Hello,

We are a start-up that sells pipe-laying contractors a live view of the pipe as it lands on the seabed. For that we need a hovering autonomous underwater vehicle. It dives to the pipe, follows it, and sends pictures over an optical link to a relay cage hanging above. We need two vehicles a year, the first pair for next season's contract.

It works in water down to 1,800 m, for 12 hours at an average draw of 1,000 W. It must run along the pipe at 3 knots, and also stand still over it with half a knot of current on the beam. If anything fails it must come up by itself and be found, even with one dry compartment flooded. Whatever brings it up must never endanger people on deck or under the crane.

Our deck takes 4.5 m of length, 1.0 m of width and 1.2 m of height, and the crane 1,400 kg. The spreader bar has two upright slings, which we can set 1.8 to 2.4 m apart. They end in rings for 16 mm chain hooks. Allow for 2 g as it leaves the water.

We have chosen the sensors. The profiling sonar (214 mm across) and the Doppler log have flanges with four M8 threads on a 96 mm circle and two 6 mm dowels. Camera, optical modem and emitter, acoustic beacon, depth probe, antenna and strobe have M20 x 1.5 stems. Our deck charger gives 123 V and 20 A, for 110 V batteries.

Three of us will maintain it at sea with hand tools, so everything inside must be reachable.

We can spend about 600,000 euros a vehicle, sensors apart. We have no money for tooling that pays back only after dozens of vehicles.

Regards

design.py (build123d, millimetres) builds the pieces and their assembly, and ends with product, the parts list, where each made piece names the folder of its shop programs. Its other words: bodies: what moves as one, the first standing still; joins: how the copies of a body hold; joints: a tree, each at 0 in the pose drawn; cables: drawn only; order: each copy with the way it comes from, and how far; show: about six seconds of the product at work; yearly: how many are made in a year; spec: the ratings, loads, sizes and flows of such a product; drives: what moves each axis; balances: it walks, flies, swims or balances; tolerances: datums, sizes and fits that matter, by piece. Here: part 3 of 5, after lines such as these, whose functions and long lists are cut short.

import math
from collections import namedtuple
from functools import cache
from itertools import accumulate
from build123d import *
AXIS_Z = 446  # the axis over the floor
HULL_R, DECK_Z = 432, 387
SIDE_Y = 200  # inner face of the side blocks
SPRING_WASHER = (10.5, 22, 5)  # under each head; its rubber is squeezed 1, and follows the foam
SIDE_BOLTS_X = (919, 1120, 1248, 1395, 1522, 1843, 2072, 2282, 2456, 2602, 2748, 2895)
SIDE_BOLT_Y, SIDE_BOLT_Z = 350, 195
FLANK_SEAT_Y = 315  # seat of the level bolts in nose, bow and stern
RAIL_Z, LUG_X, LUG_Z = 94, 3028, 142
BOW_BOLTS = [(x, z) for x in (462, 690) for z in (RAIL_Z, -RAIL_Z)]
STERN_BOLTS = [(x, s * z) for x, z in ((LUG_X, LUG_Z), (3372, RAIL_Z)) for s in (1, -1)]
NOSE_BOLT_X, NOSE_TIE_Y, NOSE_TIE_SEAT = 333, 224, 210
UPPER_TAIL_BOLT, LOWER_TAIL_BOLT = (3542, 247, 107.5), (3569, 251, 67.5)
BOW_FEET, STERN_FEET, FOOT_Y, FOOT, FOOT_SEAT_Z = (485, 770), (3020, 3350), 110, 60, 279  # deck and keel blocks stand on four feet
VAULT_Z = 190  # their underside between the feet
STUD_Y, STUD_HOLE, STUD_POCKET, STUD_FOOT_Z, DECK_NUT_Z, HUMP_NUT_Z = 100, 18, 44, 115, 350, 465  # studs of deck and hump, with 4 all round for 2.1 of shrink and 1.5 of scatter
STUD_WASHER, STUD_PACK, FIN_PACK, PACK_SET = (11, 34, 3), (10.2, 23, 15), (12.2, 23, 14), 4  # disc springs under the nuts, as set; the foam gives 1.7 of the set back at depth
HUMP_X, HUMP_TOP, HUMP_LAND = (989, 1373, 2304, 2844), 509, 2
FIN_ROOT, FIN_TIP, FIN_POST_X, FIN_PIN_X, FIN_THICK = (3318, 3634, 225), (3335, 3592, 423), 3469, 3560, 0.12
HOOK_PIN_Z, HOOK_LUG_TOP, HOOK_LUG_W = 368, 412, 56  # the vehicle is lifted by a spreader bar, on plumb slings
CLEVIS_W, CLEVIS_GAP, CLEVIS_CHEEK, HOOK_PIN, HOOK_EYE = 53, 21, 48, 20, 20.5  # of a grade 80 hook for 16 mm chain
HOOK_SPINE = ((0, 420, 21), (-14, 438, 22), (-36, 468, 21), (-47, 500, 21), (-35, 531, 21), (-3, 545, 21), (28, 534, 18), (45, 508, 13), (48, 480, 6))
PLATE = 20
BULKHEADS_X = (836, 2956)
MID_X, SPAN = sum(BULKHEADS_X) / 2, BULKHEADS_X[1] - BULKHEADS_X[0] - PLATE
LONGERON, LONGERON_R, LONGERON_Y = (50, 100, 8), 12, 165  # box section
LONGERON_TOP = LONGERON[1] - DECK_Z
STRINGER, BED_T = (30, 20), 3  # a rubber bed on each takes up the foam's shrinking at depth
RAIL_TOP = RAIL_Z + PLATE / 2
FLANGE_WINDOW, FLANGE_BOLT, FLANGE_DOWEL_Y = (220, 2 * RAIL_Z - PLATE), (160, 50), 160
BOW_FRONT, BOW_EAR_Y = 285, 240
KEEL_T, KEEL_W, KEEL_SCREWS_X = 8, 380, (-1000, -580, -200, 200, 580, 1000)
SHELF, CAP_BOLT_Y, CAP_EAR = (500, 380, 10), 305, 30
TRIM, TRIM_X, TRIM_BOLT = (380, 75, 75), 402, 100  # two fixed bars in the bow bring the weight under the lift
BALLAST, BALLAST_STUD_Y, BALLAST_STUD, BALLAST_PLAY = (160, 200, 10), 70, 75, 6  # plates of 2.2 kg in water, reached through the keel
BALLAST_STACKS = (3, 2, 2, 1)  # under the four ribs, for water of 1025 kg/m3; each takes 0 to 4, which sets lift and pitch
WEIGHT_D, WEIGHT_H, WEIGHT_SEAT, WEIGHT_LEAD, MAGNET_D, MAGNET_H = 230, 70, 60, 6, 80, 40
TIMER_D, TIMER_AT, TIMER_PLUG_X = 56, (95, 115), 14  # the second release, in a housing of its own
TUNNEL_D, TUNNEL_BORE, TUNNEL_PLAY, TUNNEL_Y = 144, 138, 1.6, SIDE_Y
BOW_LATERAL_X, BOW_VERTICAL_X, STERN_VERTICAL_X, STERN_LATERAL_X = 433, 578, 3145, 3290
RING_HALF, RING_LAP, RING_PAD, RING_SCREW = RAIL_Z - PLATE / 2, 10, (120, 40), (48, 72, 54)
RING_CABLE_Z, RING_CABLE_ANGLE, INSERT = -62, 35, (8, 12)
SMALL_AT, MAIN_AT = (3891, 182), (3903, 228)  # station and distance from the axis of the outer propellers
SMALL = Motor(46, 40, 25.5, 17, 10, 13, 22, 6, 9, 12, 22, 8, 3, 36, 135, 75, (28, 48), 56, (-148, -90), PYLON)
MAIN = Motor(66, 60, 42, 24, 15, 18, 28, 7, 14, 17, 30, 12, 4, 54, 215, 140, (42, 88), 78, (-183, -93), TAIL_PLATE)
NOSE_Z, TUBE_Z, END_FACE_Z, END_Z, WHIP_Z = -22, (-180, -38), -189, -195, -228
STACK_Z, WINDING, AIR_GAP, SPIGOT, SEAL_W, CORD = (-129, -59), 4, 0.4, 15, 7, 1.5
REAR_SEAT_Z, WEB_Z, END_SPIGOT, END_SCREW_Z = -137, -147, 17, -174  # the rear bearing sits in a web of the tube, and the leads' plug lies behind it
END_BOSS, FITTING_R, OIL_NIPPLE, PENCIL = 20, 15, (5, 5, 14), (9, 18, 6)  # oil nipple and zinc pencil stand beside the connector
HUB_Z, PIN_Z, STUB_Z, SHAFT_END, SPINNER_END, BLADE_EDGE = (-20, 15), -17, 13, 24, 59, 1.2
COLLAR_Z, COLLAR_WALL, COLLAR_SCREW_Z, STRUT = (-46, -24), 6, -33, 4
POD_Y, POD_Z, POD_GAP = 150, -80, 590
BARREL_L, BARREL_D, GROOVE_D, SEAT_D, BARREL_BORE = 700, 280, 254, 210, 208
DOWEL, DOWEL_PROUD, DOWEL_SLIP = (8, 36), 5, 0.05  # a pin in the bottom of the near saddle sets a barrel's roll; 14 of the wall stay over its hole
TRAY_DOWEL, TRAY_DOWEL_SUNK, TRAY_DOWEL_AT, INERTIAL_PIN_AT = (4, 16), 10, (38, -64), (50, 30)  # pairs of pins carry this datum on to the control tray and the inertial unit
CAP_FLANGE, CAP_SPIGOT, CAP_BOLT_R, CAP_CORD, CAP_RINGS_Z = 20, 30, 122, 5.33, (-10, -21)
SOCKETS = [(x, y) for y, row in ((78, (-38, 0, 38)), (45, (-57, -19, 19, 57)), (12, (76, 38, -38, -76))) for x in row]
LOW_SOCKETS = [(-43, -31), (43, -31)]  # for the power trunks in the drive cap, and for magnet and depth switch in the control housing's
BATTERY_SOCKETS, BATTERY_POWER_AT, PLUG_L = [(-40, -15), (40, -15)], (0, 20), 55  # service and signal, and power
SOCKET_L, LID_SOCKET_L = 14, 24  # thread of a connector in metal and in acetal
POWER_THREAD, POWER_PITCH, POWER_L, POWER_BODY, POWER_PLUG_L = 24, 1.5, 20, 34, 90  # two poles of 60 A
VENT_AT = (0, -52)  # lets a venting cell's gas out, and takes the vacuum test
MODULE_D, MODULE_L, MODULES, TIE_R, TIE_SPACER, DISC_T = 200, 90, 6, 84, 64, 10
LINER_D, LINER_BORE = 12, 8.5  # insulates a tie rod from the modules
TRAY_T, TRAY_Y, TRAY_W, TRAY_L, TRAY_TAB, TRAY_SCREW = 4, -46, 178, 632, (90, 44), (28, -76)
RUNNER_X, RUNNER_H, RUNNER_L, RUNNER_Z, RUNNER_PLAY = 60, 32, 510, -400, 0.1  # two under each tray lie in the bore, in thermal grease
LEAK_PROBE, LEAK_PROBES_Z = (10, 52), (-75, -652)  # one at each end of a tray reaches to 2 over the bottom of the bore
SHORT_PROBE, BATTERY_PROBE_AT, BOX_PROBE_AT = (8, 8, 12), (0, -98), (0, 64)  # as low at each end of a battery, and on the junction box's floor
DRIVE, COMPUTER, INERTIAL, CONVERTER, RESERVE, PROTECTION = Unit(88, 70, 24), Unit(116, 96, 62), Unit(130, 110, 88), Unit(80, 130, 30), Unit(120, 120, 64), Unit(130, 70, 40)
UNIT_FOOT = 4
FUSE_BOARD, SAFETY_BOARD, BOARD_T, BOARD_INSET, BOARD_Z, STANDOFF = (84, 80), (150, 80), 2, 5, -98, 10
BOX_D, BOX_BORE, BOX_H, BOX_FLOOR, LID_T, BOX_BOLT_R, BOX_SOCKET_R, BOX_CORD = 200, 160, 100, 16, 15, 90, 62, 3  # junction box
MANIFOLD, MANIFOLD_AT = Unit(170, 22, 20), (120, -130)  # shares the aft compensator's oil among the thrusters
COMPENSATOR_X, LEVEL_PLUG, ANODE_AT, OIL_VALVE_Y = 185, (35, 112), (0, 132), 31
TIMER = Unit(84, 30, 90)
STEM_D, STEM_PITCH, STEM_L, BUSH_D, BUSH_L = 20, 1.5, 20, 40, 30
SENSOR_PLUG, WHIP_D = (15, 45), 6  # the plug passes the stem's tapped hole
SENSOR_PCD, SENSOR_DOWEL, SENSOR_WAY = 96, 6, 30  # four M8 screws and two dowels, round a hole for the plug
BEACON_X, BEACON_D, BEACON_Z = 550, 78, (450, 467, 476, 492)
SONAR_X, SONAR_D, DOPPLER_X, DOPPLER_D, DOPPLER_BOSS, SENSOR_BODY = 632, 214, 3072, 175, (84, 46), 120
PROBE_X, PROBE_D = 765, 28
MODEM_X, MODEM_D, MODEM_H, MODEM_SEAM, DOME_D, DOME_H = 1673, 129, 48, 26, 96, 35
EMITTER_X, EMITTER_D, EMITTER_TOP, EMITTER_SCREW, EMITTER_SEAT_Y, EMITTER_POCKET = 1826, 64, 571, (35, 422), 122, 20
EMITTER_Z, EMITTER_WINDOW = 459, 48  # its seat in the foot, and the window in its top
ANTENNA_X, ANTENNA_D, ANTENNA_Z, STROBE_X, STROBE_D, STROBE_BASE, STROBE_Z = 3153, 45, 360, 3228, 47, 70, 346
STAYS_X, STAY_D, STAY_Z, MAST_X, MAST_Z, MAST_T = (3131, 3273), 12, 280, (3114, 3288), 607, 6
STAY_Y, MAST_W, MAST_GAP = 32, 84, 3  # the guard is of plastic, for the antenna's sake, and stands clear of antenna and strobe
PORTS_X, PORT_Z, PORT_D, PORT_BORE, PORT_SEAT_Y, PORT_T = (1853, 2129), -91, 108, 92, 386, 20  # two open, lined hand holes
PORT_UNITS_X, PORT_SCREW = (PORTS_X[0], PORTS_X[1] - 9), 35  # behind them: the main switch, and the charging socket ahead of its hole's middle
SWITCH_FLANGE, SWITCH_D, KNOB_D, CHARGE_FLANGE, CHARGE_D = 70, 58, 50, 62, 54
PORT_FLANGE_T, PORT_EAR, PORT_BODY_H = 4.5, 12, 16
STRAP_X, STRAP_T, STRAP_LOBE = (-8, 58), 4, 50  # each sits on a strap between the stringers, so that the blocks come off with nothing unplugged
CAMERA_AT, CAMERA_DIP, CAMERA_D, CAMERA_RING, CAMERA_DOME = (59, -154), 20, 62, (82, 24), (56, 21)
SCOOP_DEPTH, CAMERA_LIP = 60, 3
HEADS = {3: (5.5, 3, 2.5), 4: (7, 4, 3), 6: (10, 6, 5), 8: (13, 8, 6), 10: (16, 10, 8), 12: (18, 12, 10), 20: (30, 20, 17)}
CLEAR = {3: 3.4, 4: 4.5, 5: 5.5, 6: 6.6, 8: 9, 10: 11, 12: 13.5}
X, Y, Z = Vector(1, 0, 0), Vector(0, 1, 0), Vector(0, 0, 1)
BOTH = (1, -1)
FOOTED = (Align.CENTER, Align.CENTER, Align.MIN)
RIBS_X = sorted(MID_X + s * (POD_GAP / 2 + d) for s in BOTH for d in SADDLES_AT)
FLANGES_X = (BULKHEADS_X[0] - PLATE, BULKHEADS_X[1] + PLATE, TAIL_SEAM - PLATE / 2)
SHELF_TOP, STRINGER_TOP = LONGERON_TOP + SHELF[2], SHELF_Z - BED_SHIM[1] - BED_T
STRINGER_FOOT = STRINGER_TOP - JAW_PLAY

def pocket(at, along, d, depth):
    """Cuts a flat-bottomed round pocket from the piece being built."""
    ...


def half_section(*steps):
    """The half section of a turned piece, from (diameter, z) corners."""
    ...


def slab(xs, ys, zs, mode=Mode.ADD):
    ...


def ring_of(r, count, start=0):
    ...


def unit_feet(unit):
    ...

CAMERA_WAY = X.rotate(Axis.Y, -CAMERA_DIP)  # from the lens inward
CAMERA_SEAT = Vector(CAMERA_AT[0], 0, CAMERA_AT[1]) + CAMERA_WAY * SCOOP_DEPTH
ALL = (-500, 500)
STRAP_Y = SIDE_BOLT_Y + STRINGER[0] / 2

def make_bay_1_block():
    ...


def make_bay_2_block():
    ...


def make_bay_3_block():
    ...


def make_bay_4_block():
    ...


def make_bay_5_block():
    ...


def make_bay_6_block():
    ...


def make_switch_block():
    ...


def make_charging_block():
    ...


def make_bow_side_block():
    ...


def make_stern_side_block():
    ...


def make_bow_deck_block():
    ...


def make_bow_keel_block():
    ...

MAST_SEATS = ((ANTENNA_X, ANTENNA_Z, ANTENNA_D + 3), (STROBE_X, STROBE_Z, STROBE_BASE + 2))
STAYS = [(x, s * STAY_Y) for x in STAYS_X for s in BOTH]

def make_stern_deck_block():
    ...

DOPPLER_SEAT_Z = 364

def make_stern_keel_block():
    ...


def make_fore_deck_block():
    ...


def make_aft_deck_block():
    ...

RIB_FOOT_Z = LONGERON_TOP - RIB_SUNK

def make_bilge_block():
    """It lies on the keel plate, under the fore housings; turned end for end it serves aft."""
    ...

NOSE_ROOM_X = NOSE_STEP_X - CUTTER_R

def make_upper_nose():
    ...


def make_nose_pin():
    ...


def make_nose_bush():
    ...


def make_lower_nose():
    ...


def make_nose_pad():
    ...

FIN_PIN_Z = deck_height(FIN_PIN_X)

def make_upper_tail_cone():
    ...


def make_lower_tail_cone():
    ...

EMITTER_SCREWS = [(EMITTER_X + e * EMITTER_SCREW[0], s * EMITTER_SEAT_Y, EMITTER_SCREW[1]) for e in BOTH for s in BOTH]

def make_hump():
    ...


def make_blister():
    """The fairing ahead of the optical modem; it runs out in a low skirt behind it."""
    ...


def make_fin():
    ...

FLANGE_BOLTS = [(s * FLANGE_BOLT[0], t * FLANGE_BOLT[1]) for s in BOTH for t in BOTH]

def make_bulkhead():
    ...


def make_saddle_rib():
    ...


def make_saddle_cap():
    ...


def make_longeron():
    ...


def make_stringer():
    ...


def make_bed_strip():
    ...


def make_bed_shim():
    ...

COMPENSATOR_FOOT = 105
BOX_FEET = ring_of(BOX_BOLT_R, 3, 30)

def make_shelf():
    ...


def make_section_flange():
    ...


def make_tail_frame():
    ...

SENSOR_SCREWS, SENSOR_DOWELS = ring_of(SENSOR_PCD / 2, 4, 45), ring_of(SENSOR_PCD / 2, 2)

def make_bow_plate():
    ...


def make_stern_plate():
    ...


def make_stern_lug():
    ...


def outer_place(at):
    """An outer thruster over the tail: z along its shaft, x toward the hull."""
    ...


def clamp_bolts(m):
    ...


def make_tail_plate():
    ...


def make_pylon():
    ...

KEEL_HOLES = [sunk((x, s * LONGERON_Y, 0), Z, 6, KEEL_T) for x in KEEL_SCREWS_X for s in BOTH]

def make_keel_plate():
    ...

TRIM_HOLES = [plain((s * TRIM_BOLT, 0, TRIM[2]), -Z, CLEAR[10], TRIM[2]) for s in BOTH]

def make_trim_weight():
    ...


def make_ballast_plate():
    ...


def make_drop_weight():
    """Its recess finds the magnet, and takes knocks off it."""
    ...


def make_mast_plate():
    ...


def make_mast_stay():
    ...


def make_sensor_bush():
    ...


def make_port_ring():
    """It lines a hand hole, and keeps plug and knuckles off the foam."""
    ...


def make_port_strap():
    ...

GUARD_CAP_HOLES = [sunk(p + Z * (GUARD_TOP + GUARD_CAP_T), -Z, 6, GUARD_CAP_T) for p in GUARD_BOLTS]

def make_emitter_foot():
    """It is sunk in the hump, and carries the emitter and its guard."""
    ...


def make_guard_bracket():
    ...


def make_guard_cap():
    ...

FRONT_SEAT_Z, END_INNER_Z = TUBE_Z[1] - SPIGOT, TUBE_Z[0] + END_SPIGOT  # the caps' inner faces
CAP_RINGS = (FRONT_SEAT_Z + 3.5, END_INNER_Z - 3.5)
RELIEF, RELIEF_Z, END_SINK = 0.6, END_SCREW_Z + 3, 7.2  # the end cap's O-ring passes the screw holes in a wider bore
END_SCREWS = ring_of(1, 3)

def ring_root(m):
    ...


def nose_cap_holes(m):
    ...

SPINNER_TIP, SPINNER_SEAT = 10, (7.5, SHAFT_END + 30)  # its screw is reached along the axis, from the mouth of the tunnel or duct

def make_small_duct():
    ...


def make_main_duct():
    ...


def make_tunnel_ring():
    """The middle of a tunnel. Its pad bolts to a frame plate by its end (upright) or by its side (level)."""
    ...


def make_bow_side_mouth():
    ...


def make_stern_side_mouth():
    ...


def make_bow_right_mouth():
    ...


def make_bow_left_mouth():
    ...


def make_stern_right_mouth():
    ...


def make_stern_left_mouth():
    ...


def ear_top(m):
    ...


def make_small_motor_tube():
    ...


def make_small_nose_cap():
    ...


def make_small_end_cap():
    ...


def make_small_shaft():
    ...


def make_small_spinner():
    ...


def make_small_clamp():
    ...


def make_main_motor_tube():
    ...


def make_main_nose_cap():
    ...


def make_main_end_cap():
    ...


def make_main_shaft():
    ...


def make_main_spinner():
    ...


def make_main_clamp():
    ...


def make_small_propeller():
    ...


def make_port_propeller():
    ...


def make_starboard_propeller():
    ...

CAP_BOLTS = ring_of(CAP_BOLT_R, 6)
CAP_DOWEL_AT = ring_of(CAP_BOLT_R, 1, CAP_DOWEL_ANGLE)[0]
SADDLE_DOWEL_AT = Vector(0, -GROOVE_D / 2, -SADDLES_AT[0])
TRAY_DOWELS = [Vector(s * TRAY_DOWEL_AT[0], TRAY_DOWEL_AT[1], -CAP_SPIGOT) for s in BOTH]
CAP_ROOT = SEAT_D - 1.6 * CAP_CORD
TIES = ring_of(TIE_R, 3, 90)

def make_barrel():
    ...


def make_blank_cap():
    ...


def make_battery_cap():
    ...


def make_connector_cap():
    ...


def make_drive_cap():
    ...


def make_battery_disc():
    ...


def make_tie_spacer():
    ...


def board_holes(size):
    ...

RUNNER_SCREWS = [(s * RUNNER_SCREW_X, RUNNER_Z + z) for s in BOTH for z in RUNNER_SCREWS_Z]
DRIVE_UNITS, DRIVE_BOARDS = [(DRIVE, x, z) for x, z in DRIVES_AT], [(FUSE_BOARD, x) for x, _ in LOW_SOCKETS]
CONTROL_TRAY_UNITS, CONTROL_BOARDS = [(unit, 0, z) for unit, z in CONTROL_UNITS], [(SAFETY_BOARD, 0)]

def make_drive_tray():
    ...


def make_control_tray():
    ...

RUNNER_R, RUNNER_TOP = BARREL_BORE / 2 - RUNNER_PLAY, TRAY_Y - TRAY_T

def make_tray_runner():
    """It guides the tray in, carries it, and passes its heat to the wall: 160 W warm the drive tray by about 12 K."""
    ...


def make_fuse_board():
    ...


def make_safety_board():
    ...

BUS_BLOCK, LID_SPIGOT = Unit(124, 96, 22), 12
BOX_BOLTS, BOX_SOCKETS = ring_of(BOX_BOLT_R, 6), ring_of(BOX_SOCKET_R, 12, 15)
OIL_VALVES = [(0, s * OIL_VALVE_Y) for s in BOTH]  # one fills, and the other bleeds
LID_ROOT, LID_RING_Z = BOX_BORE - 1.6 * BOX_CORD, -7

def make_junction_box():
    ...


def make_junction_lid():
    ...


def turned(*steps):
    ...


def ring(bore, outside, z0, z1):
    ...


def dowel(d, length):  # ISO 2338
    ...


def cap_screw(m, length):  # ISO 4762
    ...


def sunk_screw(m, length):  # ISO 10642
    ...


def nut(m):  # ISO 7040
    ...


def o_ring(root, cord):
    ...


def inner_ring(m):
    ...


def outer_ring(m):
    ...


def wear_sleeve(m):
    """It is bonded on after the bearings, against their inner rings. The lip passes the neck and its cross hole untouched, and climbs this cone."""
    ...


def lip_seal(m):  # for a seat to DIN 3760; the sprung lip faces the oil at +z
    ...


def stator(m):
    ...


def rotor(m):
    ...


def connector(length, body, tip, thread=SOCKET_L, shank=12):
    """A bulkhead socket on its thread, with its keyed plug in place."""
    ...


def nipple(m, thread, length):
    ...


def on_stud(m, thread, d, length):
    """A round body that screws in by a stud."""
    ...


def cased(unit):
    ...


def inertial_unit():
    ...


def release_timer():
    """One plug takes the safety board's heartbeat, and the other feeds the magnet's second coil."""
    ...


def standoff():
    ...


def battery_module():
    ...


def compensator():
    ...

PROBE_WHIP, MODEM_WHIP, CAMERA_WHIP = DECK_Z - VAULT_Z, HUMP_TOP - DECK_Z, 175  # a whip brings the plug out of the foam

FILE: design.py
def plug_steps(z):
    """A sensor's socket with its keyed plug in place, from the tip up to z."""
    d, length = SENSOR_PLUG
    return [(0, z - length), (d - 6, z - length), (d, z - length + 12), (d, z)]


def sensor(*steps, whip=0):
    """A round sensor that stands on z = 0, on its stem; its plug sits on the stem, or on a whip."""
    tail = [*plug_steps(-whip), (WHIP_D, -whip), (WHIP_D, -STEM_L)] if whip else plug_steps(-STEM_L)
    return turned(*tail, (STEM_D, -STEM_L), (STEM_D, 0), *steps)


def flanged_sensor(*steps):
    """Its dowels set its beams along the hull."""
    with BuildPart() as part:
        revolve(half_section(*plug_steps(0), (SENSOR_BODY, 0), *steps), Axis.Z)
        with Locations([p - Z * 12 for p in SENSOR_DOWELS]):
            Cylinder(SENSOR_DOWEL / 2, 12, align=FOOTED)
        for p in SENSOR_SCREWS:
            pocket(p, Z, 8, 18)
    return part.part


def antenna():
    top = MAST_Z - MAST_GAP - ANTENNA_Z
    return sensor((ANTENNA_D, 0), (ANTENNA_D, top - 6), (24, top), (0, top), whip=ANTENNA_Z - VAULT_Z)


def strobe():
    """A lamp tube with a domed cap, on a cone that is fluted for six screws."""
    top, foot, cone = MAST_Z - MAST_GAP - STROBE_Z, 36, 68
    cap = [(STROBE_D, top - 20), (STROBE_D - 4, top - 20), (STROBE_D - 4, top - 17), (STROBE_D, top - 17), (STROBE_D - 8, top - 6), (20, top), (0, top)]
    with BuildPart() as part:
        add(sensor((STROBE_BASE, 0), (STROBE_BASE, foot), (STROBE_D + 6, cone), (STROBE_D, cone), *cap, whip=STROBE_Z - VAULT_Z))
        for p in ring_of(STROBE_BASE / 2 - 4.5, 6, 30):
            pocket(p + Z * (foot - 2), Z, 11, cone - foot)
            with Locations(p + Z * (foot - 2)):
                Cylinder(HEADS[4][0] / 2, HEADS[4][1], align=FOOTED)
    return part.part


def beacon():
    return sensor((BEACON_D, 0), (BEACON_D, BEACON_Z[0] - RAIL_TOP), (0, BEACON_Z[0] - RAIL_TOP))


def beacon_head():
    rim, cone, top = (z - BEACON_Z[0] for z in BEACON_Z[1:])
    return turned((0, 0), (BEACON_D + 2, 0), (BEACON_D + 2, rim), (30, cone), (30, top), (0, top))


def sonar():
    face = DECK_Z - RAIL_TOP + 1
    return flanged_sensor((SENSOR_BODY, face), (SONAR_D, face), (SONAR_D, face + 20), (58, face + 20), (58, face + 26), (0, face + 26))


def doppler_log():
    head = DOPPLER_SEAT_Z - RAIL_TOP + 1
    with BuildPart() as part:
        add(flanged_sensor((SENSOR_BODY, head), (DOPPLER_D, head), (DOPPLER_D, head + 18), (96, head + 49), (0, head + 49)))
        with Locations((DOPPLER_BOSS[0], 0, head + 9)):
            add(turned((0, 0), (DOPPLER_BOSS[1], 0), (DOPPLER_BOSS[1], 10), (DOPPLER_BOSS[1] - 20, 20), (0, 20)))
    return part.part


def probe():
    return sensor((PROBE_D, 0), (PROBE_D, 24), (16, 30), (16, 38), (PROBE_D - 2, 40), (PROBE_D - 2, 50), (12, 59), (0, 59), whip=PROBE_WHIP)


def modem():
    """A seam runs round its lid, and a ring holds its dome."""
    seam = [(MODEM_D, MODEM_SEAM - 1), (MODEM_D - 3, MODEM_SEAM), (MODEM_D, MODEM_SEAM + 1)]
    lid = [(MODEM_D, MODEM_H - 7), (MODEM_D - 4, MODEM_H - 5), (DOME_D + 14, MODEM_H - 5), (DOME_D + 12, MODEM_H), (0, MODEM_H)]
    return sensor((MODEM_D - 8, 0), (MODEM_D, 4), *seam, *lid, whip=MODEM_WHIP)


def camera():
    """Its lamp ring stands round the dome."""
    (d, width), face, lip = CAMERA_RING, SCOOP_DEPTH, SCOOP_DEPTH + CAMERA_LIP
    return sensor((CAMERA_D, 0), (CAMERA_D, face - width), (d, face - width), (d, face - 1), (d - 2, face), (CAMERA_D, face), (CAMERA_D, lip), (0, lip), whip=CAMERA_WHIP)


@cache
def dome(d, height):
    with BuildPart() as part:
        with BuildSketch(Plane.XZ):
            with BuildLine():
                TangentArc((0, height), (d / 2, 0), tangent=(1, 0))
                Polyline((d / 2, 0), (0, 0), (0, height))
            make_face()
        revolve(axis=Axis.Z)
    return part.part


def emitter():
    """A lamp can; its window lies behind the rim of a screwed bezel."""
    top = EMITTER_TOP - EMITTER_Z
    bezel = [(EMITTER_D, top - 7), (EMITTER_D - 2, top - 6), (EMITTER_D, top - 5), (EMITTER_D, top - 1), (EMITTER_D - 2, top)]
    return sensor((EMITTER_D - 2, 0), (EMITTER_D, 1), *bezel, (EMITTER_WINDOW + 4, top), (EMITTER_WINDOW, top - 2), (0, top - 2), whip=EMITTER_Z - DECK_Z)

def port_unit(flange, body):
    """A switch or socket on a flange with two ears; its spigot and plug pass through the strap."""
    with BuildPart() as part:
        revolve(half_section(*plug_steps(-STEM_L), (STEM_D - 2, -STEM_L), (STEM_D, 1 - STEM_L), (STEM_D, 0), (flange, 0), (flange, PORT_FLANGE_T), (body, PORT_FLANGE_T), (body, PORT_BODY_H), (0, PORT_BODY_H)), Axis.Z)
        with BuildSketch():
            SlotCenterToCenter(2 * PORT_SCREW, PORT_EAR, rotation=90)
        extrude(amount=PORT_FLANGE_T)
        for s in BOTH:
            pocket((0, s * PORT_SCREW, 0), Z, CLEAR[4], PORT_FLANGE_T)
    return part.part


def switch_knob():
    with BuildPart() as knob:
        Cylinder(KNOB_D / 2, 10, align=FOOTED)
        with Locations((0, 0, 10)):
            add(dome(KNOB_D, 12))
    return knob.part


def socket_cap():
    return turned((0, 0), (CHARGE_D, 0), (CHARGE_D, 7), (CHARGE_D - 2, 8), (0, 8))


@cache
def hook():
    """A clevis sling hook; its mouth opens toward +x."""
    spine = Spline(*[(x, 0, z) for x, z, _ in HOOK_SPINE])
    with BuildPart() as part:
        for k, (x, z, r) in enumerate(HOOK_SPINE):
            way = spine.tangent_at(spine.param_at_point((x, 0, z))) if k else Z
            with BuildSketch(Plane((x, 0, z), x_dir=Y.cross(way), z_dir=way)):
                Ellipse(r, 0.8 * r)
        loft()
        with BuildSketch(Plane.YZ):
            with Locations((0, HOOK_PIN_Z - CLEVIS_CHEEK / 2)):
                RectangleRounded(CLEVIS_CHEEK, HOOK_SPINE[0][1] + 6 - HOOK_PIN_Z + CLEVIS_CHEEK / 2, 10, align=(Align.CENTER, Align.MIN))
        extrude(amount=CLEVIS_W / 2, both=True)
        slab((-CLEVIS_GAP / 2, CLEVIS_GAP / 2), ALL, (0, HOOK_LUG_TOP + 1), Mode.SUBTRACT)
        pocket((-CLEVIS_W, 0, HOOK_PIN_Z), X, HOOK_EYE, 2 * CLEVIS_W)
    return part.part


@cache
def hook_latch():
    (x0, z0), (x1, z1) = (CLEVIS_W / 2, HOOK_SPINE[0][1] - 4), HOOK_SPINE[-1][:2]
    with BuildPart() as latch:
        with BuildSketch(Plane.XZ):
            Polygon((x0, z0), (x0 + 10, z0), (x1 - 4, z0 + 22), (x1 - 2, z1 + 4), (x1 - 8, z1 + 4), (x1 - 10, z0 + 26), (x0, z0 + 16), align=None)
        extrude(amount=9, both=True)
        add(hook(), mode=Mode.SUBTRACT)
    return latch.part


# ---------------------------------------------------------------- Places
AFLOAT = Pos(0, 0, AXIS_Z)
OVER = AFLOAT * Rot(180, 0, 0)  # half a turn about the hull's axis
PAIR = (AFLOAT, OVER)


def at(point, out=Z):
    return Plane(point, z_dir=out).location


def laid(point, x_dir, z_dir):
    return Plane(point, x_dir=x_dir, z_dir=z_dir).location


def way(place, direction):
    """A direction of a placed piece, in the product's frame."""
    return list((place * Pos(direction)).position - place.position)


TUNNELS = {
    "bow lateral": AFLOAT * laid((BOW_LATERAL_X, 0, 0), X, -Y),
    "bow starboard vertical": AFLOAT * laid((BOW_VERTICAL_X, TUNNEL_Y, 0), -X, Z),
    "bow port vertical": OVER * laid((BOW_VERTICAL_X, TUNNEL_Y, 0), -X, Z),
    "stern port vertical": AFLOAT * laid((STERN_VERTICAL_X, -TUNNEL_Y, 0), X, Z),
    "stern starboard vertical": OVER * laid((STERN_VERTICAL_X, -TUNNEL_Y, 0), X, Z),
    "stern lateral": AFLOAT * laid((STERN_LATERAL_X, 0, 0), X, -Y),
}
ANGLED = {"upper stern": AFLOAT * outer_place(SMALL_AT), "lower stern": OVER * outer_place(SMALL_AT)}
MAINS = {"port main": AFLOAT * Rot(90, 0, 0) * outer_place(MAIN_AT), "starboard main": AFLOAT * Rot(-90, 0, 0) * outer_place(MAIN_AT)}
SMALLS = {**TUNNELS, **ANGLED}
SMALL_PLACES, MAIN_PLACES = list(SMALLS.values()), list(MAINS.values())
SMALL_ROTORS = [p * Rot(0, 0, 180 * (name == "stern lateral")) for name, p in SMALLS.items()]
MOTOR_PLACES, ROTOR_PLACES = SMALL_PLACES + MAIN_PLACES, SMALL_ROTORS + MAIN_PLACES
MOTORS = [(SMALL, p) for p in SMALL_PLACES] + [(MAIN, p) for p in MAIN_PLACES]
OUTER = MOTORS[len(TUNNELS) :]


def bearings_z(m):
    return (FRONT_SEAT_Z, FRONT_SEAT_Z + m.width, REAR_SEAT_Z - m.width)


def clamp_places(m, place):
    middle = place * Pos(0, 0, sum(m.clamp_z) / 2)
    return [middle, middle * Rot(180, 0, 0)]


def clamp_screws(m, place):
    return [place * at((x, s * ear_top(m), z), Y * s) for (x, z), s in zip(clamp_bolts(m), (-1, 1, -1, 1))]


def pod(end, side):
    """The housing ahead of (-1) or behind (1) the middle, to port (-1) or starboard (1)."""
    return AFLOAT * laid((MID_X + end * POD_GAP / 2, side * POD_Y, POD_Z), Y * -end, X * -end)


BATTERIES, DRIVE_POD, CONTROL_POD = [pod(-1, -1), pod(1, 1)], pod(1, -1), pod(-1, 1)  # the batteries lie crosswise, for balance
TRAY_PODS = [DRIVE_POD, CONTROL_POD]
PODS = BATTERIES + TRAY_PODS
SERVICE_AT, SIGNAL_AT = SOCKETS[-2:]  # the trunks to the junction box
SIGNAL_PLUGS = [*[(p, BATTERY_SOCKETS[1:]) for p in BATTERIES], (DRIVE_POD, [SIGNAL_AT]), (CONTROL_POD, [*SOCKETS[:-2], SIGNAL_AT, LOW_SOCKETS[0]])]
SERVICE_PLUGS = [*[(p, BATTERY_SOCKETS[0]) for p in BATTERIES], (CONTROL_POD, SERVICE_AT)]
POWER_PLUGS = [*[(p, BATTERY_POWER_AT) for p in BATTERIES], *[(DRIVE_POD, p) for p in LOW_SOCKETS]]
FAR_END = Pos(0, 0, -BARREL_L) * Rot(180, 0, 0)
CAPS = [p * end for p in PODS for end in (Pos(), FAR_END)]
STACK_TOP = -CAP_SPIGOT - TIE_SPACER - DISC_T
STACK_END = STACK_TOP - MODULES * MODULE_L
TIE_ROD = 650
BOX = AFLOAT * Pos(MID_X, 0, SHELF_TOP)
LID = BOX * Pos(0, 0, BOX_H)
SERVICE_SOCKETS = (1, 3, 7, 9)  # of the lid: aft battery, control housing, fore battery, charging socket
COMPENSATORS, RELEASE_TIMER = [BOX * Rot(0, 0, turn) * Pos(-COMPENSATOR_X, 0, 0) for turn in (180, 0)], BOX * Pos(*TIMER_AT, 0)
SHORT_PROBES = [*[p * at((*BATTERY_PROBE_AT, z), out) for p in BATTERIES for z, out in ((STACK_TOP + DISC_T, Z), (STACK_END - DISC_T, -Z))], BOX * Pos(*BOX_PROBE_AT, BOX_FLOOR)]
OIL_MANIFOLD = BOX * Pos(*MANIFOLD_AT, 0)


def on_tray(place, x, z, lift=0):
    return place * laid((x, TRAY_Y + lift, z), Z, Y)


TRAY_UNITS = [(u, on_tray(p, x, z)) for p, units in ((DRIVE_POD, DRIVE_UNITS), (CONTROL_POD, CONTROL_TRAY_UNITS)) for u, x, z in units]
PROTECTIONS = [p * Pos(0, 0, STACK_TOP + DISC_T) for p in BATTERIES]
BOARDS = [(size, p * laid((x, TRAY_Y + STANDOFF, BOARD_Z), X, Y)) for p, boards in zip(TRAY_PODS, (DRIVE_BOARDS, CONTROL_BOARDS)) for size, x in boards]
BOARD_SCREWS = [p * Pos(x, y, 0) for size, p in BOARDS for x, y in board_holes(size)]
SONAR_SEAT, DOPPLER_SEAT = (OVER * Pos(x, 0, RAIL_TOP) for x in (SONAR_X, DOPPLER_X))
PROBE_SEAT, MODEM_SEAT = OVER * Pos(PROBE_X, 0, DECK_Z), AFLOAT * Pos(MODEM_X, 0, HUMP_TOP)
ANTENNA_SEAT, STROBE_SEAT = (AFLOAT * Pos(x, 0, z) for x, z, _ in MAST_SEATS)
CAMERA = AFLOAT * at(CAMERA_SEAT, -CAMERA_WAY)
PORTS = [AFLOAT * laid((x, -PORT_SEAT_Y - PORT_T, PORT_Z), X, -Y) for x in PORTS_X]
STRAPS = [AFLOAT * laid((x, -STRAP_Y, PORT_Z), X, -Y) for x in PORT_UNITS_X]
SWITCH_SEAT, CHARGE_SEAT = (p * Pos(0, 0, STRAP_T) for p in STRAPS)
EMITTER = AFLOAT * Pos(EMITTER_X, 0, 0)
HOOKS = [AFLOAT * Pos(x, 0, 0) * Rot(0, 0, turn) for x, turn in zip(BULKHEADS_X, (0, 180))]
DECK_STUDS, HUMP_STUDS = ([(x, s * STUD_Y) for x in xs for s in BOTH] for xs in (RIBS_X[::3], RIBS_X[1:3]))
STUD_TOPS = [(*p, DECK_NUT_Z) for p in DECK_STUDS] + [(*p, HUMP_NUT_Z) for p in HUMP_STUDS]
STUD_PROUD, FIN_ROD = 35, 880
BEDS = [p * Pos(MID_X, s * SIDE_BOLT_Y, z) for p, z in zip(PAIR, (STRINGER_TOP, STRINGER_FOOT)) for s in BOTH]
TRIMS = [p * Pos(TRIM_X, 0, RAIL_TOP) * Rot(0, 0, 90) for p in PAIR]
BALLAST_STUDS = [(AFLOAT * at((x, s * BALLAST_STUD_Y, RIB_FOOT_Z), -Z), count) for x, count in zip(RIBS_X, BALLAST_STACKS) for s in BOTH]
BAY_SEATS = [p * Pos(x, s * SIDE_BOLT_Y, SIDE_BOLT_Z) for p in PAIR for s in BOTH for x in SIDE_BOLTS_X]
FLANK_SEATS = [p * at((x, FLANK_SEAT_Y, z), Y) for p in PAIR for x, z in BOW_BOLTS + STERN_BOLTS]
FOOT_SEATS = [p * Pos(x, s * FOOT_Y, FOOT_SEAT_Z) for p in PAIR for x in BOW_FEET + STERN_FEET for s in BOTH]
NOSE_SEATS = [*[p * at((NOSE_BOLT_X, s * FLANK_SEAT_Y, RAIL_Z), Y * s) for p in PAIR for s in BOTH], *[AFLOAT * at((NOSE_TIE_SEAT, s * NOSE_TIE_Y, -RAIL_Z), -X) for s in BOTH]]
TAIL_SEATS = [p * Pos(x, s * y, z) for p, (x, y, z) in zip(PAIR, (UPPER_TAIL_BOLT, LOWER_TAIL_BOLT)) for s in BOTH]
ON_WASHER, M8_WASHER = Pos(0, 0, SPRING_WASHER[2]), (8.4, 16, 1.6)
EMITTER_SEATS = [AFLOAT * at(p, Y * math.copysign(1, p[1])) for p in EMITTER_SCREWS]
SECTION_JOINTS = [(BULKHEADS_X[0] + PLATE / 2, X), (BULKHEADS_X[1] - PLATE / 2, -X)]


def rod(d, length):
    return turned((0, 0), (d - 1, 0), (d, -0.5), (d, 0.5 - length), (d - 1, -length), (0, -length))


def ring_screws(k):
    """The two screws that hold tunnel ring k, from the outer face of a frame plate."""
    name, place = list(TUNNELS.items())[k]
    if "lateral" in name:
        return [place * at((s * RING_SCREW[0], RAIL_TOP, RING_SCREW[2]), Y) for s in BOTH]
    return [place * at((s * RING_SCREW[0], RING_SCREW[1], RAIL_TOP)) for s in BOTH]


if __name__ == "__main__":
    assembly = Compound(children=[
        # Frame
        *[AFLOAT * Pos(x, 0, 0) * make_bulkhead() for x in BULKHEADS_X],  # Bulkhead
        *[AFLOAT * Pos(MID_X, s * LONGERON_Y, LONGERON[1] / 2 - DECK_Z) * make_longeron() for s in BOTH],  # Longeron
        *[AFLOAT * Pos(x, 0, 0) * make_saddle_rib() for x in RIBS_X],  # Saddle rib
        *[p * Pos(0, 0, -STRINGER[1] / 2) * make_stringer() for p in BEDS],  # Stringer
        *[p * make_port_strap() for p in STRAPS],  # Port strap
        *[p * make_bed_strip() for p in BEDS],  # Bed strip
        *[p * Pos(x - MID_X, 0, BED_T) * make_bed_shim() for p in BEDS for x in SIDE_BOLTS_X],  # Bed shim
        AFLOAT * Pos(MID_X, 0, LONGERON_TOP) * make_shelf(),  # Shelf-1
        *[AFLOAT * Pos(x, 0, 0) * make_section_flange() for x in FLANGES_X[:2]],  # Section flange
        *[p * Pos(0, 0, RAIL_Z) * make_bow_plate() for p in PAIR],  # Bow plate
        *[p * Pos(0, 0, RAIL_Z) * make_stern_plate() for p in PAIR],  # Stern plate
        *[p * Pos(LUG_X, s * SIDE_Y, RAIL_TOP) * Rot(0, 0, 90 - 90 * s) * make_stern_lug() for p in PAIR for s in BOTH],  # Stern lug
        AFLOAT * Pos(FLANGES_X[2], 0, 0) * make_tail_frame(),  # Tail frame-1
        AFLOAT * make_tail_plate(),  # Tail plate-1
        *[p * make_pylon() for p in PAIR],  # Pylon
        *[AFLOAT * Pos(x, s * FLANGE_DOWEL_Y, 0) * at(out * (-PLATE - 16), out) * ring(0, 10, 0, 32) for x, out in SECTION_JOINTS for s in BOTH],  # Section dowel
        *[AFLOAT * at((x, y, z), out) * cap_screw(12, 40) for x, out in SECTION_JOINTS for y, z in FLANGE_BOLTS],  # Section bolt
        *[AFLOAT * Pos(x, 0, 0) * make_saddle_cap() for x in RIBS_X],  # Saddle cap
        *[AFLOAT * Pos(x, s * CAP_BOLT_Y, POD_Z + CAP_EAR) * cap_screw(10, 50) for x in RIBS_X for s in BOTH],  # Saddle bolt
        AFLOAT * Pos(MID_X, 0, -DECK_Z - KEEL_T) * make_keel_plate(),  # Keel plate-1
        *[AFLOAT * at((MID_X + h.at.X, h.at.Y, -DECK_Z - KEEL_T), -Z) * sunk_screw(6, 20) for h in KEEL_HOLES],  # Keel screw
        *[p * make_trim_weight() for p in TRIMS],  # Trim weight
        *[p * Pos(h.at) * cap_screw(10, 90) for p in TRIMS for h in TRIM_HOLES],  # Trim bolt
        *[p * Pos(0, 0, BALLAST_STUD - 20) * rod(10, BALLAST_STUD) for p, _ in BALLAST_STUDS],  # Ballast stud
        *[AFLOAT * Pos(x, 0, RIB_FOOT_Z - (k + 1) * BALLAST[2]) * make_ballast_plate() for x, count in zip(RIBS_X, BALLAST_STACKS) for k in range(count)],  # Ballast plate
        *[p * Pos(0, 0, count * BALLAST[2]) * nut(10) for p, count in BALLAST_STUDS],  # Ballast nut
        AFLOAT * Pos(MID_X, 0, LONGERON_TOP) * turned((8, 0), (MAGNET_D, 0), (MAGNET_D, -MAGNET_H), (0, -MAGNET_H), (0, -18), (8, -18)),  # Release magnet-1
        BOX * sunk_screw(8, 25),  # Magnet screw-1
        AFLOAT * Pos(MID_X, 0, LONGERON_TOP - MAGNET_H - WEIGHT_SEAT) * make_drop_weight(),  # Drop weight-1
        RELEASE_TIMER * release_timer(),  # Release timer-1
        *[RELEASE_TIMER * Pos(x, 0, UNIT_FOOT) * cap_screw(4, 12) for x in unit_feet(TIMER)],  # Timer screw
        *[BOX * Pos(ANODE_AT[0], s * ANODE_AT[1], 0) * turned((9, 0), (56, 0), (48, 20), (9, 20)) for s in BOTH],  # Anode
        *[BOX * Pos(ANODE_AT[0], s * ANODE_AT[1], 20) * cap_screw(8, 30) for s in BOTH],  # Anode screw
        *[p * hook() for p in HOOKS],  # Hook
        *[p * hook_latch() for p in HOOKS],  # Hook latch
        *[p * at((-CLEVIS_W / 2, 0, HOOK_PIN_Z), -X) * cap_screw(HOOK_PIN, 80) for p in HOOKS],  # Hook bolt
        *[p * at((CLEVIS_W / 2, 0, HOOK_PIN_Z), X) * nut(HOOK_PIN) for p in HOOKS],  # Hook nut
        # Pressure housings
        *[p * make_barrel() for p in PODS],  # Barrel
        *[p * at(SADDLE_DOWEL_AT + Y * DOWEL_PROUD, -Y) * dowel(*DOWEL) for p in PODS],  # Saddle dowel
        *[p * Pos(CAP_DOWEL_AT - Z * DOWEL[1] / 2) * dowel(*DOWEL) for p in PODS],  # Cap dowel
        *[p * FAR_END * make_blank_cap() for p in PODS],  # Blank cap
        *[p * make_battery_cap() for p in BATTERIES],  # Battery cap
        DRIVE_POD * make_drive_cap(),  # Drive cap-1
        CONTROL_POD * make_connector_cap(),  # Connector cap-1
        *[p * Pos(0, 0, z) * o_ring(CAP_ROOT, CAP_CORD) for p in CAPS for z in CAP_RINGS_Z],  # Housing O-ring
        *[p * Pos(b + Z * CAP_FLANGE) * cap_screw(8, 35) for p in CAPS for b in CAP_BOLTS],  # Housing screw
        *[p * Pos(x, y, CAP_FLANGE) * connector(PLUG_L, 19, 12) for p, places in SIGNAL_PLUGS for x, y in places],  # Housing connector
        *[p * Pos(x, y, CAP_FLANGE) * connector(PLUG_L, 19, 12) for p, (x, y) in SERVICE_PLUGS],  # Service connector
        *[DRIVE_POD * Pos(x, y, CAP_FLANGE) * connector(PLUG_L, 19, 12) for x, y in SOCKETS[: len(MOTORS)]],  # Motor connector
        *[p * Pos(x, y, CAP_FLANGE) * connector(POWER_PLUG_L, POWER_BODY, 22, POWER_L, POWER_THREAD) for p, (x, y) in POWER_PLUGS],  # Power connector
        CONTROL_POD * Pos(*LOW_SOCKETS[1], CAP_FLANGE) * connector(30, 22, 18),  # Depth switch-1
        *[p * Pos(*VENT_AT, CAP_FLANGE) * connector(20, 19, 16) for p in PODS],  # Relief valve
        *[p * Pos(t - Z * (CAP_SPIGOT - 15)) * rod(8, TIE_ROD) for p in BATTERIES for t in TIES],  # Tie rod
        *[p * Pos(t - Z * (CAP_SPIGOT + TIE_SPACER)) * make_tie_spacer() for p in BATTERIES for t in TIES],  # Tie spacer
        *[p * Pos(t) * ring(LINER_BORE, LINER_D, STACK_END + 0.5, STACK_TOP) for p in BATTERIES for t in TIES],  # Rod liner
        *[p * Pos(0, 0, z) * make_battery_disc() for p in BATTERIES for z in (STACK_TOP, STACK_END - DISC_T)],  # Battery disc
        *[p * Pos(0, 0, STACK_TOP - (k + 1) * MODULE_L) * battery_module() for p in BATTERIES for k in range(MODULES)],  # Battery module
        *[p * at(t + Z * (STACK_END - DISC_T), -Z) * nut(8) for p in BATTERIES for t in TIES],  # Tie nut
        *[p * cased(PROTECTION) for p in PROTECTIONS],  # Battery protection
        DRIVE_POD * make_drive_tray(),  # Drive tray-1
        CONTROL_POD * make_control_tray(),  # Control tray-1
        *[CONTROL_POD * Pos(p + Z * (TRAY_DOWEL_SUNK - TRAY_DOWEL[1])) * dowel(*TRAY_DOWEL) for p in TRAY_DOWELS],  # Tray dowel
        *[p * at((s * TRAY_SCREW[0], TRAY_SCREW[1], -CAP_SPIGOT - TRAY_T), -Z) * cap_screw(6, 16) for p in TRAY_PODS for s in BOTH],  # Tray screw
        *[p * Pos(0, 0, RUNNER_Z) * Rot(0, turn, 0) * make_tray_runner() for p in TRAY_PODS for turn in (0, 180)],  # Tray runner
        *[on_tray(p, x, z) * cap_screw(4, 10) for p in TRAY_PODS for x, z in RUNNER_SCREWS],  # Runner screw
        *[p * at((0, RUNNER_TOP, z), -Y) * on_stud(4, TRAY_T, *LEAK_PROBE) for p in TRAY_PODS for z in LEAK_PROBES_Z],  # Leak probe
        *[p * on_stud(4, *SHORT_PROBE) for p in SHORT_PROBES],  # Short leak probe
        *[p * cased(DRIVE) for u, p in TRAY_UNITS if u is DRIVE],  # Motor controller
        *[p * cased(COMPUTER) for u, p in TRAY_UNITS if u is COMPUTER],  # Computer stack
        *[p * cased(CONVERTER) for u, p in TRAY_UNITS if u is CONVERTER],  # Converter
        *[p * inertial_unit() for u, p in TRAY_UNITS if u is INERTIAL],  # Inertial unit
        *[p * cased(RESERVE) for u, p in TRAY_UNITS if u is RESERVE],  # Reserve battery
        *[p * Pos(x, 0, UNIT_FOOT) * cap_screw(4, 10) for u, p in TRAY_UNITS for x in unit_feet(u)],  # Unit screw
        *[p * Pos(x, 0, UNIT_FOOT) * cap_screw(4, 12) for p in PROTECTIONS for x in unit_feet(PROTECTION)],  # Protection screw
        *[p * make_fuse_board() for _, p in BOARDS[:2]],  # Fuse board
        BOARDS[2][1] * make_safety_board(),  # Safety board-1
        *[p * Pos(0, 0, -STANDOFF) * standoff() for p in BOARD_SCREWS],  # Board standoff
        *[p * Pos(0, 0, BOARD_T) * cap_screw(3, 6) for p in BOARD_SCREWS],  # Board screw
        # Junction box
        BOX * make_junction_box(),  # Junction box-1
        LID * make_junction_lid(),  # Junction lid-1
        LID * Pos(0, 0, LID_RING_Z) * o_ring(LID_ROOT, BOX_CORD),  # Lid O-ring-1
        *[LID * Pos(b + Z * LID_T) * cap_screw(6, 30) for b in BOX_BOLTS],  # Lid screw
        *[BOX * at(b - Z * SHELF[2], -Z) * cap_screw(6, 25) for b in BOX_FEET],  # Box screw
        BOX * Pos(0, 0, BOX_FLOOR) * cased(BUS_BLOCK),  # Bus block-1
        *[BOX * Pos(x, 0, BOX_FLOOR + UNIT_FOOT) * cap_screw(4, 12) for x in unit_feet(BUS_BLOCK)],  # Bus block screw
        *[LID * Pos(p + Z * LID_T) * connector(PLUG_L, 19, 12, LID_SOCKET_L) for k, p in enumerate(BOX_SOCKETS) if k not in SERVICE_SOCKETS],  # Lid connector
        *[LID * Pos(BOX_SOCKETS[k] + Z * LID_T) * connector(PLUG_L, 19, 12, LID_SOCKET_L) for k in SERVICE_SOCKETS],  # Lid service connector
        LID * Pos(0, 0, LID_T) * nipple(12, LID_SOCKET_L, 25),  # Hose nipple-1
        *[LID * Pos(*p, LID_T) * connector(25, 15, 10, LID_SOCKET_L) for p in OIL_VALVES],  # Oil valve
        *[p * compensator() for p in COMPENSATORS],  # Compensator
        *[BOX * Pos(s * COMPENSATOR_X, t * COMPENSATOR_FOOT, 5) * cap_screw(6, 16) for s in BOTH for t in BOTH],  # Compensator screw
        OIL_MANIFOLD * cased(MANIFOLD),  # Oil manifold-1
        *[OIL_MANIFOLD * Pos(x, 0, UNIT_FOOT) * cap_screw(4, 12) for x in unit_feet(MANIFOLD)],  # Manifold screw
        # Small thrusters
        *[p * make_small_motor_tube() for p in SMALL_PLACES],  # Small motor tube
        *[p * make_small_nose_cap() for p in SMALL_PLACES],  # Small nose cap
        *[p * make_small_end_cap() for p in SMALL_PLACES],  # Small end cap
        *[p * stator(SMALL) for p in SMALL_PLACES],  # Small stator
        *[p * rotor(SMALL) for p in SMALL_ROTORS],  # Small rotor
        *[p * make_small_shaft() for p in SMALL_ROTORS],  # Small shaft
        *[p * Pos(0, 0, z) * inner_ring(SMALL) for p in SMALL_PLACES for z in bearings_z(SMALL)],  # Small inner ring
        *[p * Pos(0, 0, z) * outer_ring(SMALL) for p in SMALL_PLACES for z in bearings_z(SMALL)],  # Small outer ring
        *[p * wear_sleeve(SMALL) for p in SMALL_ROTORS],  # Small wear sleeve
        *[p * at((0, 0, NOSE_Z - 0.5), -Z) * lip_seal(SMALL) for p in SMALL_PLACES],  # Small shaft seal
        *[p * Pos(0, 0, z) * o_ring(ring_root(SMALL), CORD) for p in SMALL_PLACES for z in CAP_RINGS],  # Small O-ring
        *[p * at((-12, 0, PIN_Z), X) * ring(0, SMALL.pin, 0, 24) for p in SMALL_ROTORS],  # Small drive pin
        *[p * make_small_propeller() for p in SMALL_ROTORS],  # Small propeller
        *[p * make_small_spinner() for p in SMALL_ROTORS],  # Small spinner
        *[p * make_tunnel_ring() for p in TUNNELS.values()],  # Tunnel ring
        *[p * sunk_screw(6, 35) for k in range(len(TUNNELS)) for p in ring_screws(k)],  # Ring screw
        *[p * Pos(0, 0, -PLATE) * ring(6, INSERT[0], -INSERT[1], 0) for k in range(len(TUNNELS)) for p in ring_screws(k)],  # Ring insert
        *[p * make_bow_side_mouth() for p in PAIR],  # Bow side mouth
        *[p * make_bow_right_mouth() for p in PAIR],  # Bow right mouth
        *[p * make_bow_left_mouth() for p in PAIR],  # Bow left mouth
        *[p * make_stern_side_mouth() for p in PAIR],  # Stern side mouth
        *[p * make_stern_right_mouth() for p in PAIR],  # Stern right mouth
        *[p * make_stern_left_mouth() for p in PAIR],  # Stern left mouth
        *[p * make_small_duct() for p in ANGLED.values()],  # Small duct
        *[c * make_small_clamp() for p in ANGLED.values() for c in clamp_places(SMALL, p)],  # Small clamp
        # Main thrusters
        *[p * make_main_motor_tube() for p in MAIN_PLACES],  # Main motor tube
        *[p * make_main_nose_cap() for p in MAIN_PLACES],  # Main nose cap
        *[p * make_main_end_cap() for p in MAIN_PLACES],  # Main end cap
        *[p * stator(MAIN) for p in MAIN_PLACES],  # Main stator
        *[p * rotor(MAIN) for p in MAIN_PLACES],  # Main rotor
        *[p * make_main_shaft() for p in MAIN_PLACES],  # Main shaft
        *[p * Pos(0, 0, z) * inner_ring(MAIN) for p in MAIN_PLACES for z in bearings_z(MAIN)],  # Main inner ring
        *[p * Pos(0, 0, z) * outer_ring(MAIN) for p in MAIN_PLACES for z in bearings_z(MAIN)],  # Main outer ring
        *[p * wear_sleeve(MAIN) for p in MAIN_PLACES],  # Main wear sleeve
        *[p * at((0, 0, NOSE_Z - 0.5), -Z) * lip_seal(MAIN) for p in MAIN_PLACES],  # Main shaft seal
        *[p * Pos(0, 0, z) * o_ring(ring_root(MAIN), CORD) for p in MAIN_PLACES for z in CAP_RINGS],  # Main O-ring
        *[p * at((-16, 0, PIN_Z), X) * ring(0, MAIN.pin, 0, 32) for p in MAIN_PLACES],  # Main drive pin
        MAIN_PLACES[0] * make_port_propeller(),  # Port propeller-1
        MAIN_PLACES[1] * make_starboard_propeller(),  # Starboard propeller-1
        *[p * make_main_spinner() for p in MAIN_PLACES],  # Main spinner
        *[p * make_main_duct() for p in MAIN_PLACES],  # Main duct
        *[c * make_main_clamp() for p in MAIN_PLACES for c in clamp_places(MAIN, p)],  # Main clamp
        *[p * at((0, 0, END_Z), -Z) * connector(END_Z - WHIP_Z, 15, 9) for p in MOTOR_PLACES],  # Thruster connector
        *[p * at((0, FITTING_R, END_FACE_Z), -Z) * nipple(*OIL_NIPPLE) for p in MOTOR_PLACES],  # Oil nipple
        *[p * at((0, -FITTING_R, END_FACE_Z), -Z) * on_stud(5, PENCIL[2], *PENCIL[:2]) for p in MOTOR_PLACES],  # Thruster anode

        *[p * at(out * (m.body - END_SINK + 2.24 * 3) / 2 + Z * END_SCREW_Z, out) * sunk_screw(3, 8) for m, p in MOTORS for out in END_SCREWS],  # End cap screw
        *[p * at(h.at - h.along * (COLLAR_WALL - 1), -h.along) * cap_screw(4, 10) for m, p in MOTORS for h in nose_cap_holes(m)],  # Collar screw
        *[p * Pos(0, 0, SPINNER_SEAT[1]) * cap_screw(4, 40) for p in ROTOR_PLACES],  # Spinner screw
        *[c * cap_screw(6, 30) for m, p in OUTER[:2] for c in clamp_screws(m, p)],  # Small clamp bolt
        *[c * cap_screw(6, 35) for m, p in OUTER[2:] for c in clamp_screws(m, p)],  # Main clamp bolt
        # Blocks
        *[p * make_bay_1_block() for p in PAIR],  # Bay 1 block
        *[p * make_bay_2_block() for p in PAIR],  # Bay 2 block
        AFLOAT * make_bay_3_block(),  # Bay 3 block-1
        AFLOAT * make_bay_4_block(),  # Bay 4 block-1
        OVER * make_switch_block(),  # Switch block-1
        OVER * make_charging_block(),  # Charging block-1
        *[p * make_bay_5_block() for p in PAIR],  # Bay 5 block
        *[p * make_bay_6_block() for p in PAIR],  # Bay 6 block
        *[p * ON_WASHER * cap_screw(10, 80) for p in BAY_SEATS],  # Bay bolt
        *[p * make_bow_side_block() for p in PAIR],  # Bow side block
        *[p * make_stern_side_block() for p in PAIR],  # Stern side block
        *[p * ON_WASHER * cap_screw(10, 140) for p in FLANK_SEATS],  # Flank bolt
        AFLOAT * make_bow_deck_block(),  # Bow deck block-1
        OVER * make_bow_keel_block(),  # Bow keel block-1
        AFLOAT * make_stern_deck_block(),  # Stern deck block-1
        OVER * make_stern_keel_block(),  # Stern keel block-1
        *[p * ON_WASHER * cap_screw(10, 200) for p in FOOT_SEATS],  # Foot bolt
        AFLOAT * make_upper_nose(),  # Upper nose-1
        AFLOAT * make_lower_nose(),  # Lower nose-1
        *[p * laid((NOSE_BOLT_X, s * BOW_EAR_Y, RAIL_Z), X, Y * s) * make_nose_pad() for p in PAIR for s in BOTH],  # Nose pad
        *[AFLOAT * at((BOW_FRONT, s * NOSE_TIE_Y, RAIL_Z), -X) * make_nose_pin() for s in BOTH],  # Nose pin
        *[AFLOAT * at((NOSE_ROOM_X, s * NOSE_TIE_Y, RAIL_Z), -X) * make_nose_bush() for s in BOTH],  # Nose bush
        *[p * ON_WASHER * cap_screw(10, 100) for p in NOSE_SEATS],  # Nose bolt
        AFLOAT * make_upper_tail_cone(),  # Upper tail cone-1
        OVER * make_lower_tail_cone(),  # Lower tail cone-1
        *[p * ON_WASHER * cap_screw(10, 120) for p in TAIL_SEATS[:2]],  # Upper tail bolt
        *[p * ON_WASHER * cap_screw(10, 80) for p in TAIL_SEATS[2:]],  # Lower tail bolt
        *[p * ring(*SPRING_WASHER[:2], 0, SPRING_WASHER[2]) for p in BAY_SEATS + FLANK_SEATS + FOOT_SEATS + NOSE_SEATS + TAIL_SEATS],  # Block washer
        AFLOAT * make_fore_deck_block(),  # Fore deck block-1
        AFLOAT * make_aft_deck_block(),  # Aft deck block-1
        *[AFLOAT * Pos(MID_X, 0, 0) * Rot(0, 0, turn) * Pos(-MID_X, 0, 0) * make_bilge_block() for turn in (0, 180)],  # Bilge block
        AFLOAT * make_hump(),  # Hump-1
        AFLOAT * make_blister(),  # Blister-1
        *[AFLOAT * Pos(*p, DECK_NUT_Z + STUD_PROUD) * rod(10, DECK_NUT_Z + STUD_PROUD - STUD_FOOT_Z) for p in DECK_STUDS],  # Deck stud
        *[AFLOAT * Pos(*p, HUMP_NUT_Z + STUD_PROUD) * rod(10, HUMP_NUT_Z + STUD_PROUD - STUD_FOOT_Z) for p in HUMP_STUDS],  # Hump stud
        *[AFLOAT * Pos(p) * ring(*STUD_WASHER[:2], 0, STUD_WASHER[2]) for p in STUD_TOPS],  # Stud washer
        *[AFLOAT * Pos(p) * Pos(0, 0, STUD_WASHER[2]) * ring(*STUD_PACK[:2], 0, STUD_PACK[2]) for p in STUD_TOPS],  # Stud spring pack
        *[AFLOAT * Pos(p) * Pos(0, 0, STUD_WASHER[2] + STUD_PACK[2]) * nut(10) for p in STUD_TOPS],  # Stud nut
        *[p * make_fin() for p in PAIR],  # Fin
        AFLOAT * Pos(FIN_POST_X, 0, FIN_ROD / 2) * rod(12, FIN_ROD),  # Fin post-1
        *[p * Pos(FIN_PIN_X, 0, FIN_PIN_Z - 24) * ring(0, 8, 0, 40) for p in PAIR],  # Fin dowel
        *[p * Pos(FIN_POST_X, 0, FIN_TIP[2] - FIN_PACK[2]) * ring(*FIN_PACK[:2], 0, FIN_PACK[2]) for p in PAIR],  # Fin spring pack
        *[p * Pos(FIN_POST_X, 0, FIN_TIP[2]) * nut(12) for p in PAIR],  # Fin nut
        # Sensors and deck fittings
        *[p * make_sensor_bush() for p in (PROBE_SEAT, MODEM_SEAT, ANTENNA_SEAT, STROBE_SEAT, CAMERA)],  # Sensor bush
        AFLOAT * Pos(BEACON_X, 0, RAIL_TOP) * beacon(),  # Beacon-1
        AFLOAT * Pos(BEACON_X, 0, BEACON_Z[0]) * beacon_head(),  # Beacon head-1
        SONAR_SEAT * sonar(),  # Sonar-1
        DOPPLER_SEAT * doppler_log(),  # Doppler log-1
        *[seat * at(p - Z * PLATE, -Z) * cap_screw(8, 35) for seat in (SONAR_SEAT, DOPPLER_SEAT) for p in SENSOR_SCREWS],  # Sensor screw
        PROBE_SEAT * probe(),  # Depth probe-1
        MODEM_SEAT * modem(),  # Optical modem-1
        MODEM_SEAT * Pos(0, 0, MODEM_H) * dome(DOME_D, DOME_H),  # Modem dome-1
        EMITTER * make_emitter_foot(),  # Emitter foot-1
        EMITTER * Pos(0, 0, EMITTER_Z) * emitter(),  # Optical emitter-1
        EMITTER * make_guard_bracket(),  # Guard bracket-1
        EMITTER * make_guard_cap(),  # Guard cap-1
        *[EMITTER * Pos(h.at) * sunk_screw(6, 90) for h in GUARD_CAP_HOLES],  # Guard bolt
        *[p * ring(*M8_WASHER[:2], 0, M8_WASHER[2]) for p in EMITTER_SEATS],  # Emitter washer
        *[p * Pos(0, 0, M8_WASHER[2]) * cap_screw(8, 80) for p in EMITTER_SEATS],  # Emitter screw
        ANTENNA_SEAT * antenna(),  # Antenna-1
        STROBE_SEAT * strobe(),  # Strobe-1
        *[AFLOAT * Pos(*p, STAY_Z) * make_mast_stay() for p in STAYS],  # Mast stay
        AFLOAT * Pos(0, 0, MAST_Z) * make_mast_plate(),  # Mast plate-1
        *[AFLOAT * Pos(*p, MAST_Z + MAST_T) * sunk_screw(6, 16) for p in STAYS],  # Mast screw
        CAMERA * camera(),  # Camera-1
        CAMERA * Pos(0, 0, SCOOP_DEPTH + CAMERA_LIP) * dome(*CAMERA_DOME),  # Camera dome-1
        *[p * make_port_ring() for p in PORTS],  # Port ring
        SWITCH_SEAT * port_unit(SWITCH_FLANGE, SWITCH_D),  # Main switch-1
        SWITCH_SEAT * Pos(0, 0, PORT_BODY_H) * switch_knob(),  # Switch knob-1
        CHARGE_SEAT * port_unit(CHARGE_FLANGE, CHARGE_D - 4),  # Charging socket-1
        CHARGE_SEAT * Pos(0, 0, PORT_BODY_H) * socket_cap(),  # Socket cap-1
        *[p * Pos(0, s * PORT_SCREW, PORT_FLANGE_T) * cap_screw(4, 8) for p in (SWITCH_SEAT, CHARGE_SEAT) for s in BOTH],  # Port screw
    ])

# ---------------------------------------------------------------- Pieces
YELLOW, FRAME_PAINT, DARK = "#f5ee00 paint", "grey paint", "#303032 paint"
MARINE, WROUGHT, STAINLESS, TITANIUM, LAMINATE = "aluminium 5052-H32", "aluminium 6061-T6", "stainless steel 316", "titanium grade 2", "phenolic laminate"
PIECES = {}


def made(material, finish, *names, **more):
    for name in names:
        PIECES[name] = {"folder": name.lower().replace(" ", "_"), "material": material, "finish": finish, **more}


def bought(name, sold_as, finish="stainless", material=STAINLESS, **more):
    PIECES[name] = {"bought": sold_as, "finish": finish, "material": material, **more}


def thread(male, d, pitch, start, end):
    return {"male": male, "d": d, "pitch": pitch, "from": [0, 0, start], "to": [0, 0, end]}


made("foam", YELLOW, *[f"Bay {k} block" for k in range(1, 7)], "Switch block", "Charging block", "Bow side block", "Stern side block", "Bow deck block", "Bow keel block",
     "Stern deck block", "Stern keel block", "Fore deck block", "Aft deck block", "Upper nose", "Lower nose", "Upper tail cone", "Lower tail cone", "Hump", "Bilge block")
made("PA12", YELLOW, "Blister")
made(TITANIUM, YELLOW, "Bulkhead")
made(TITANIUM, FRAME_PAINT, "Saddle rib", "Shelf", "Section flange", "Bow plate", "Stern plate", "Tail frame", "Longeron", "Stringer", "Stern lug")
made(TITANIUM, DARK, "Tail plate")
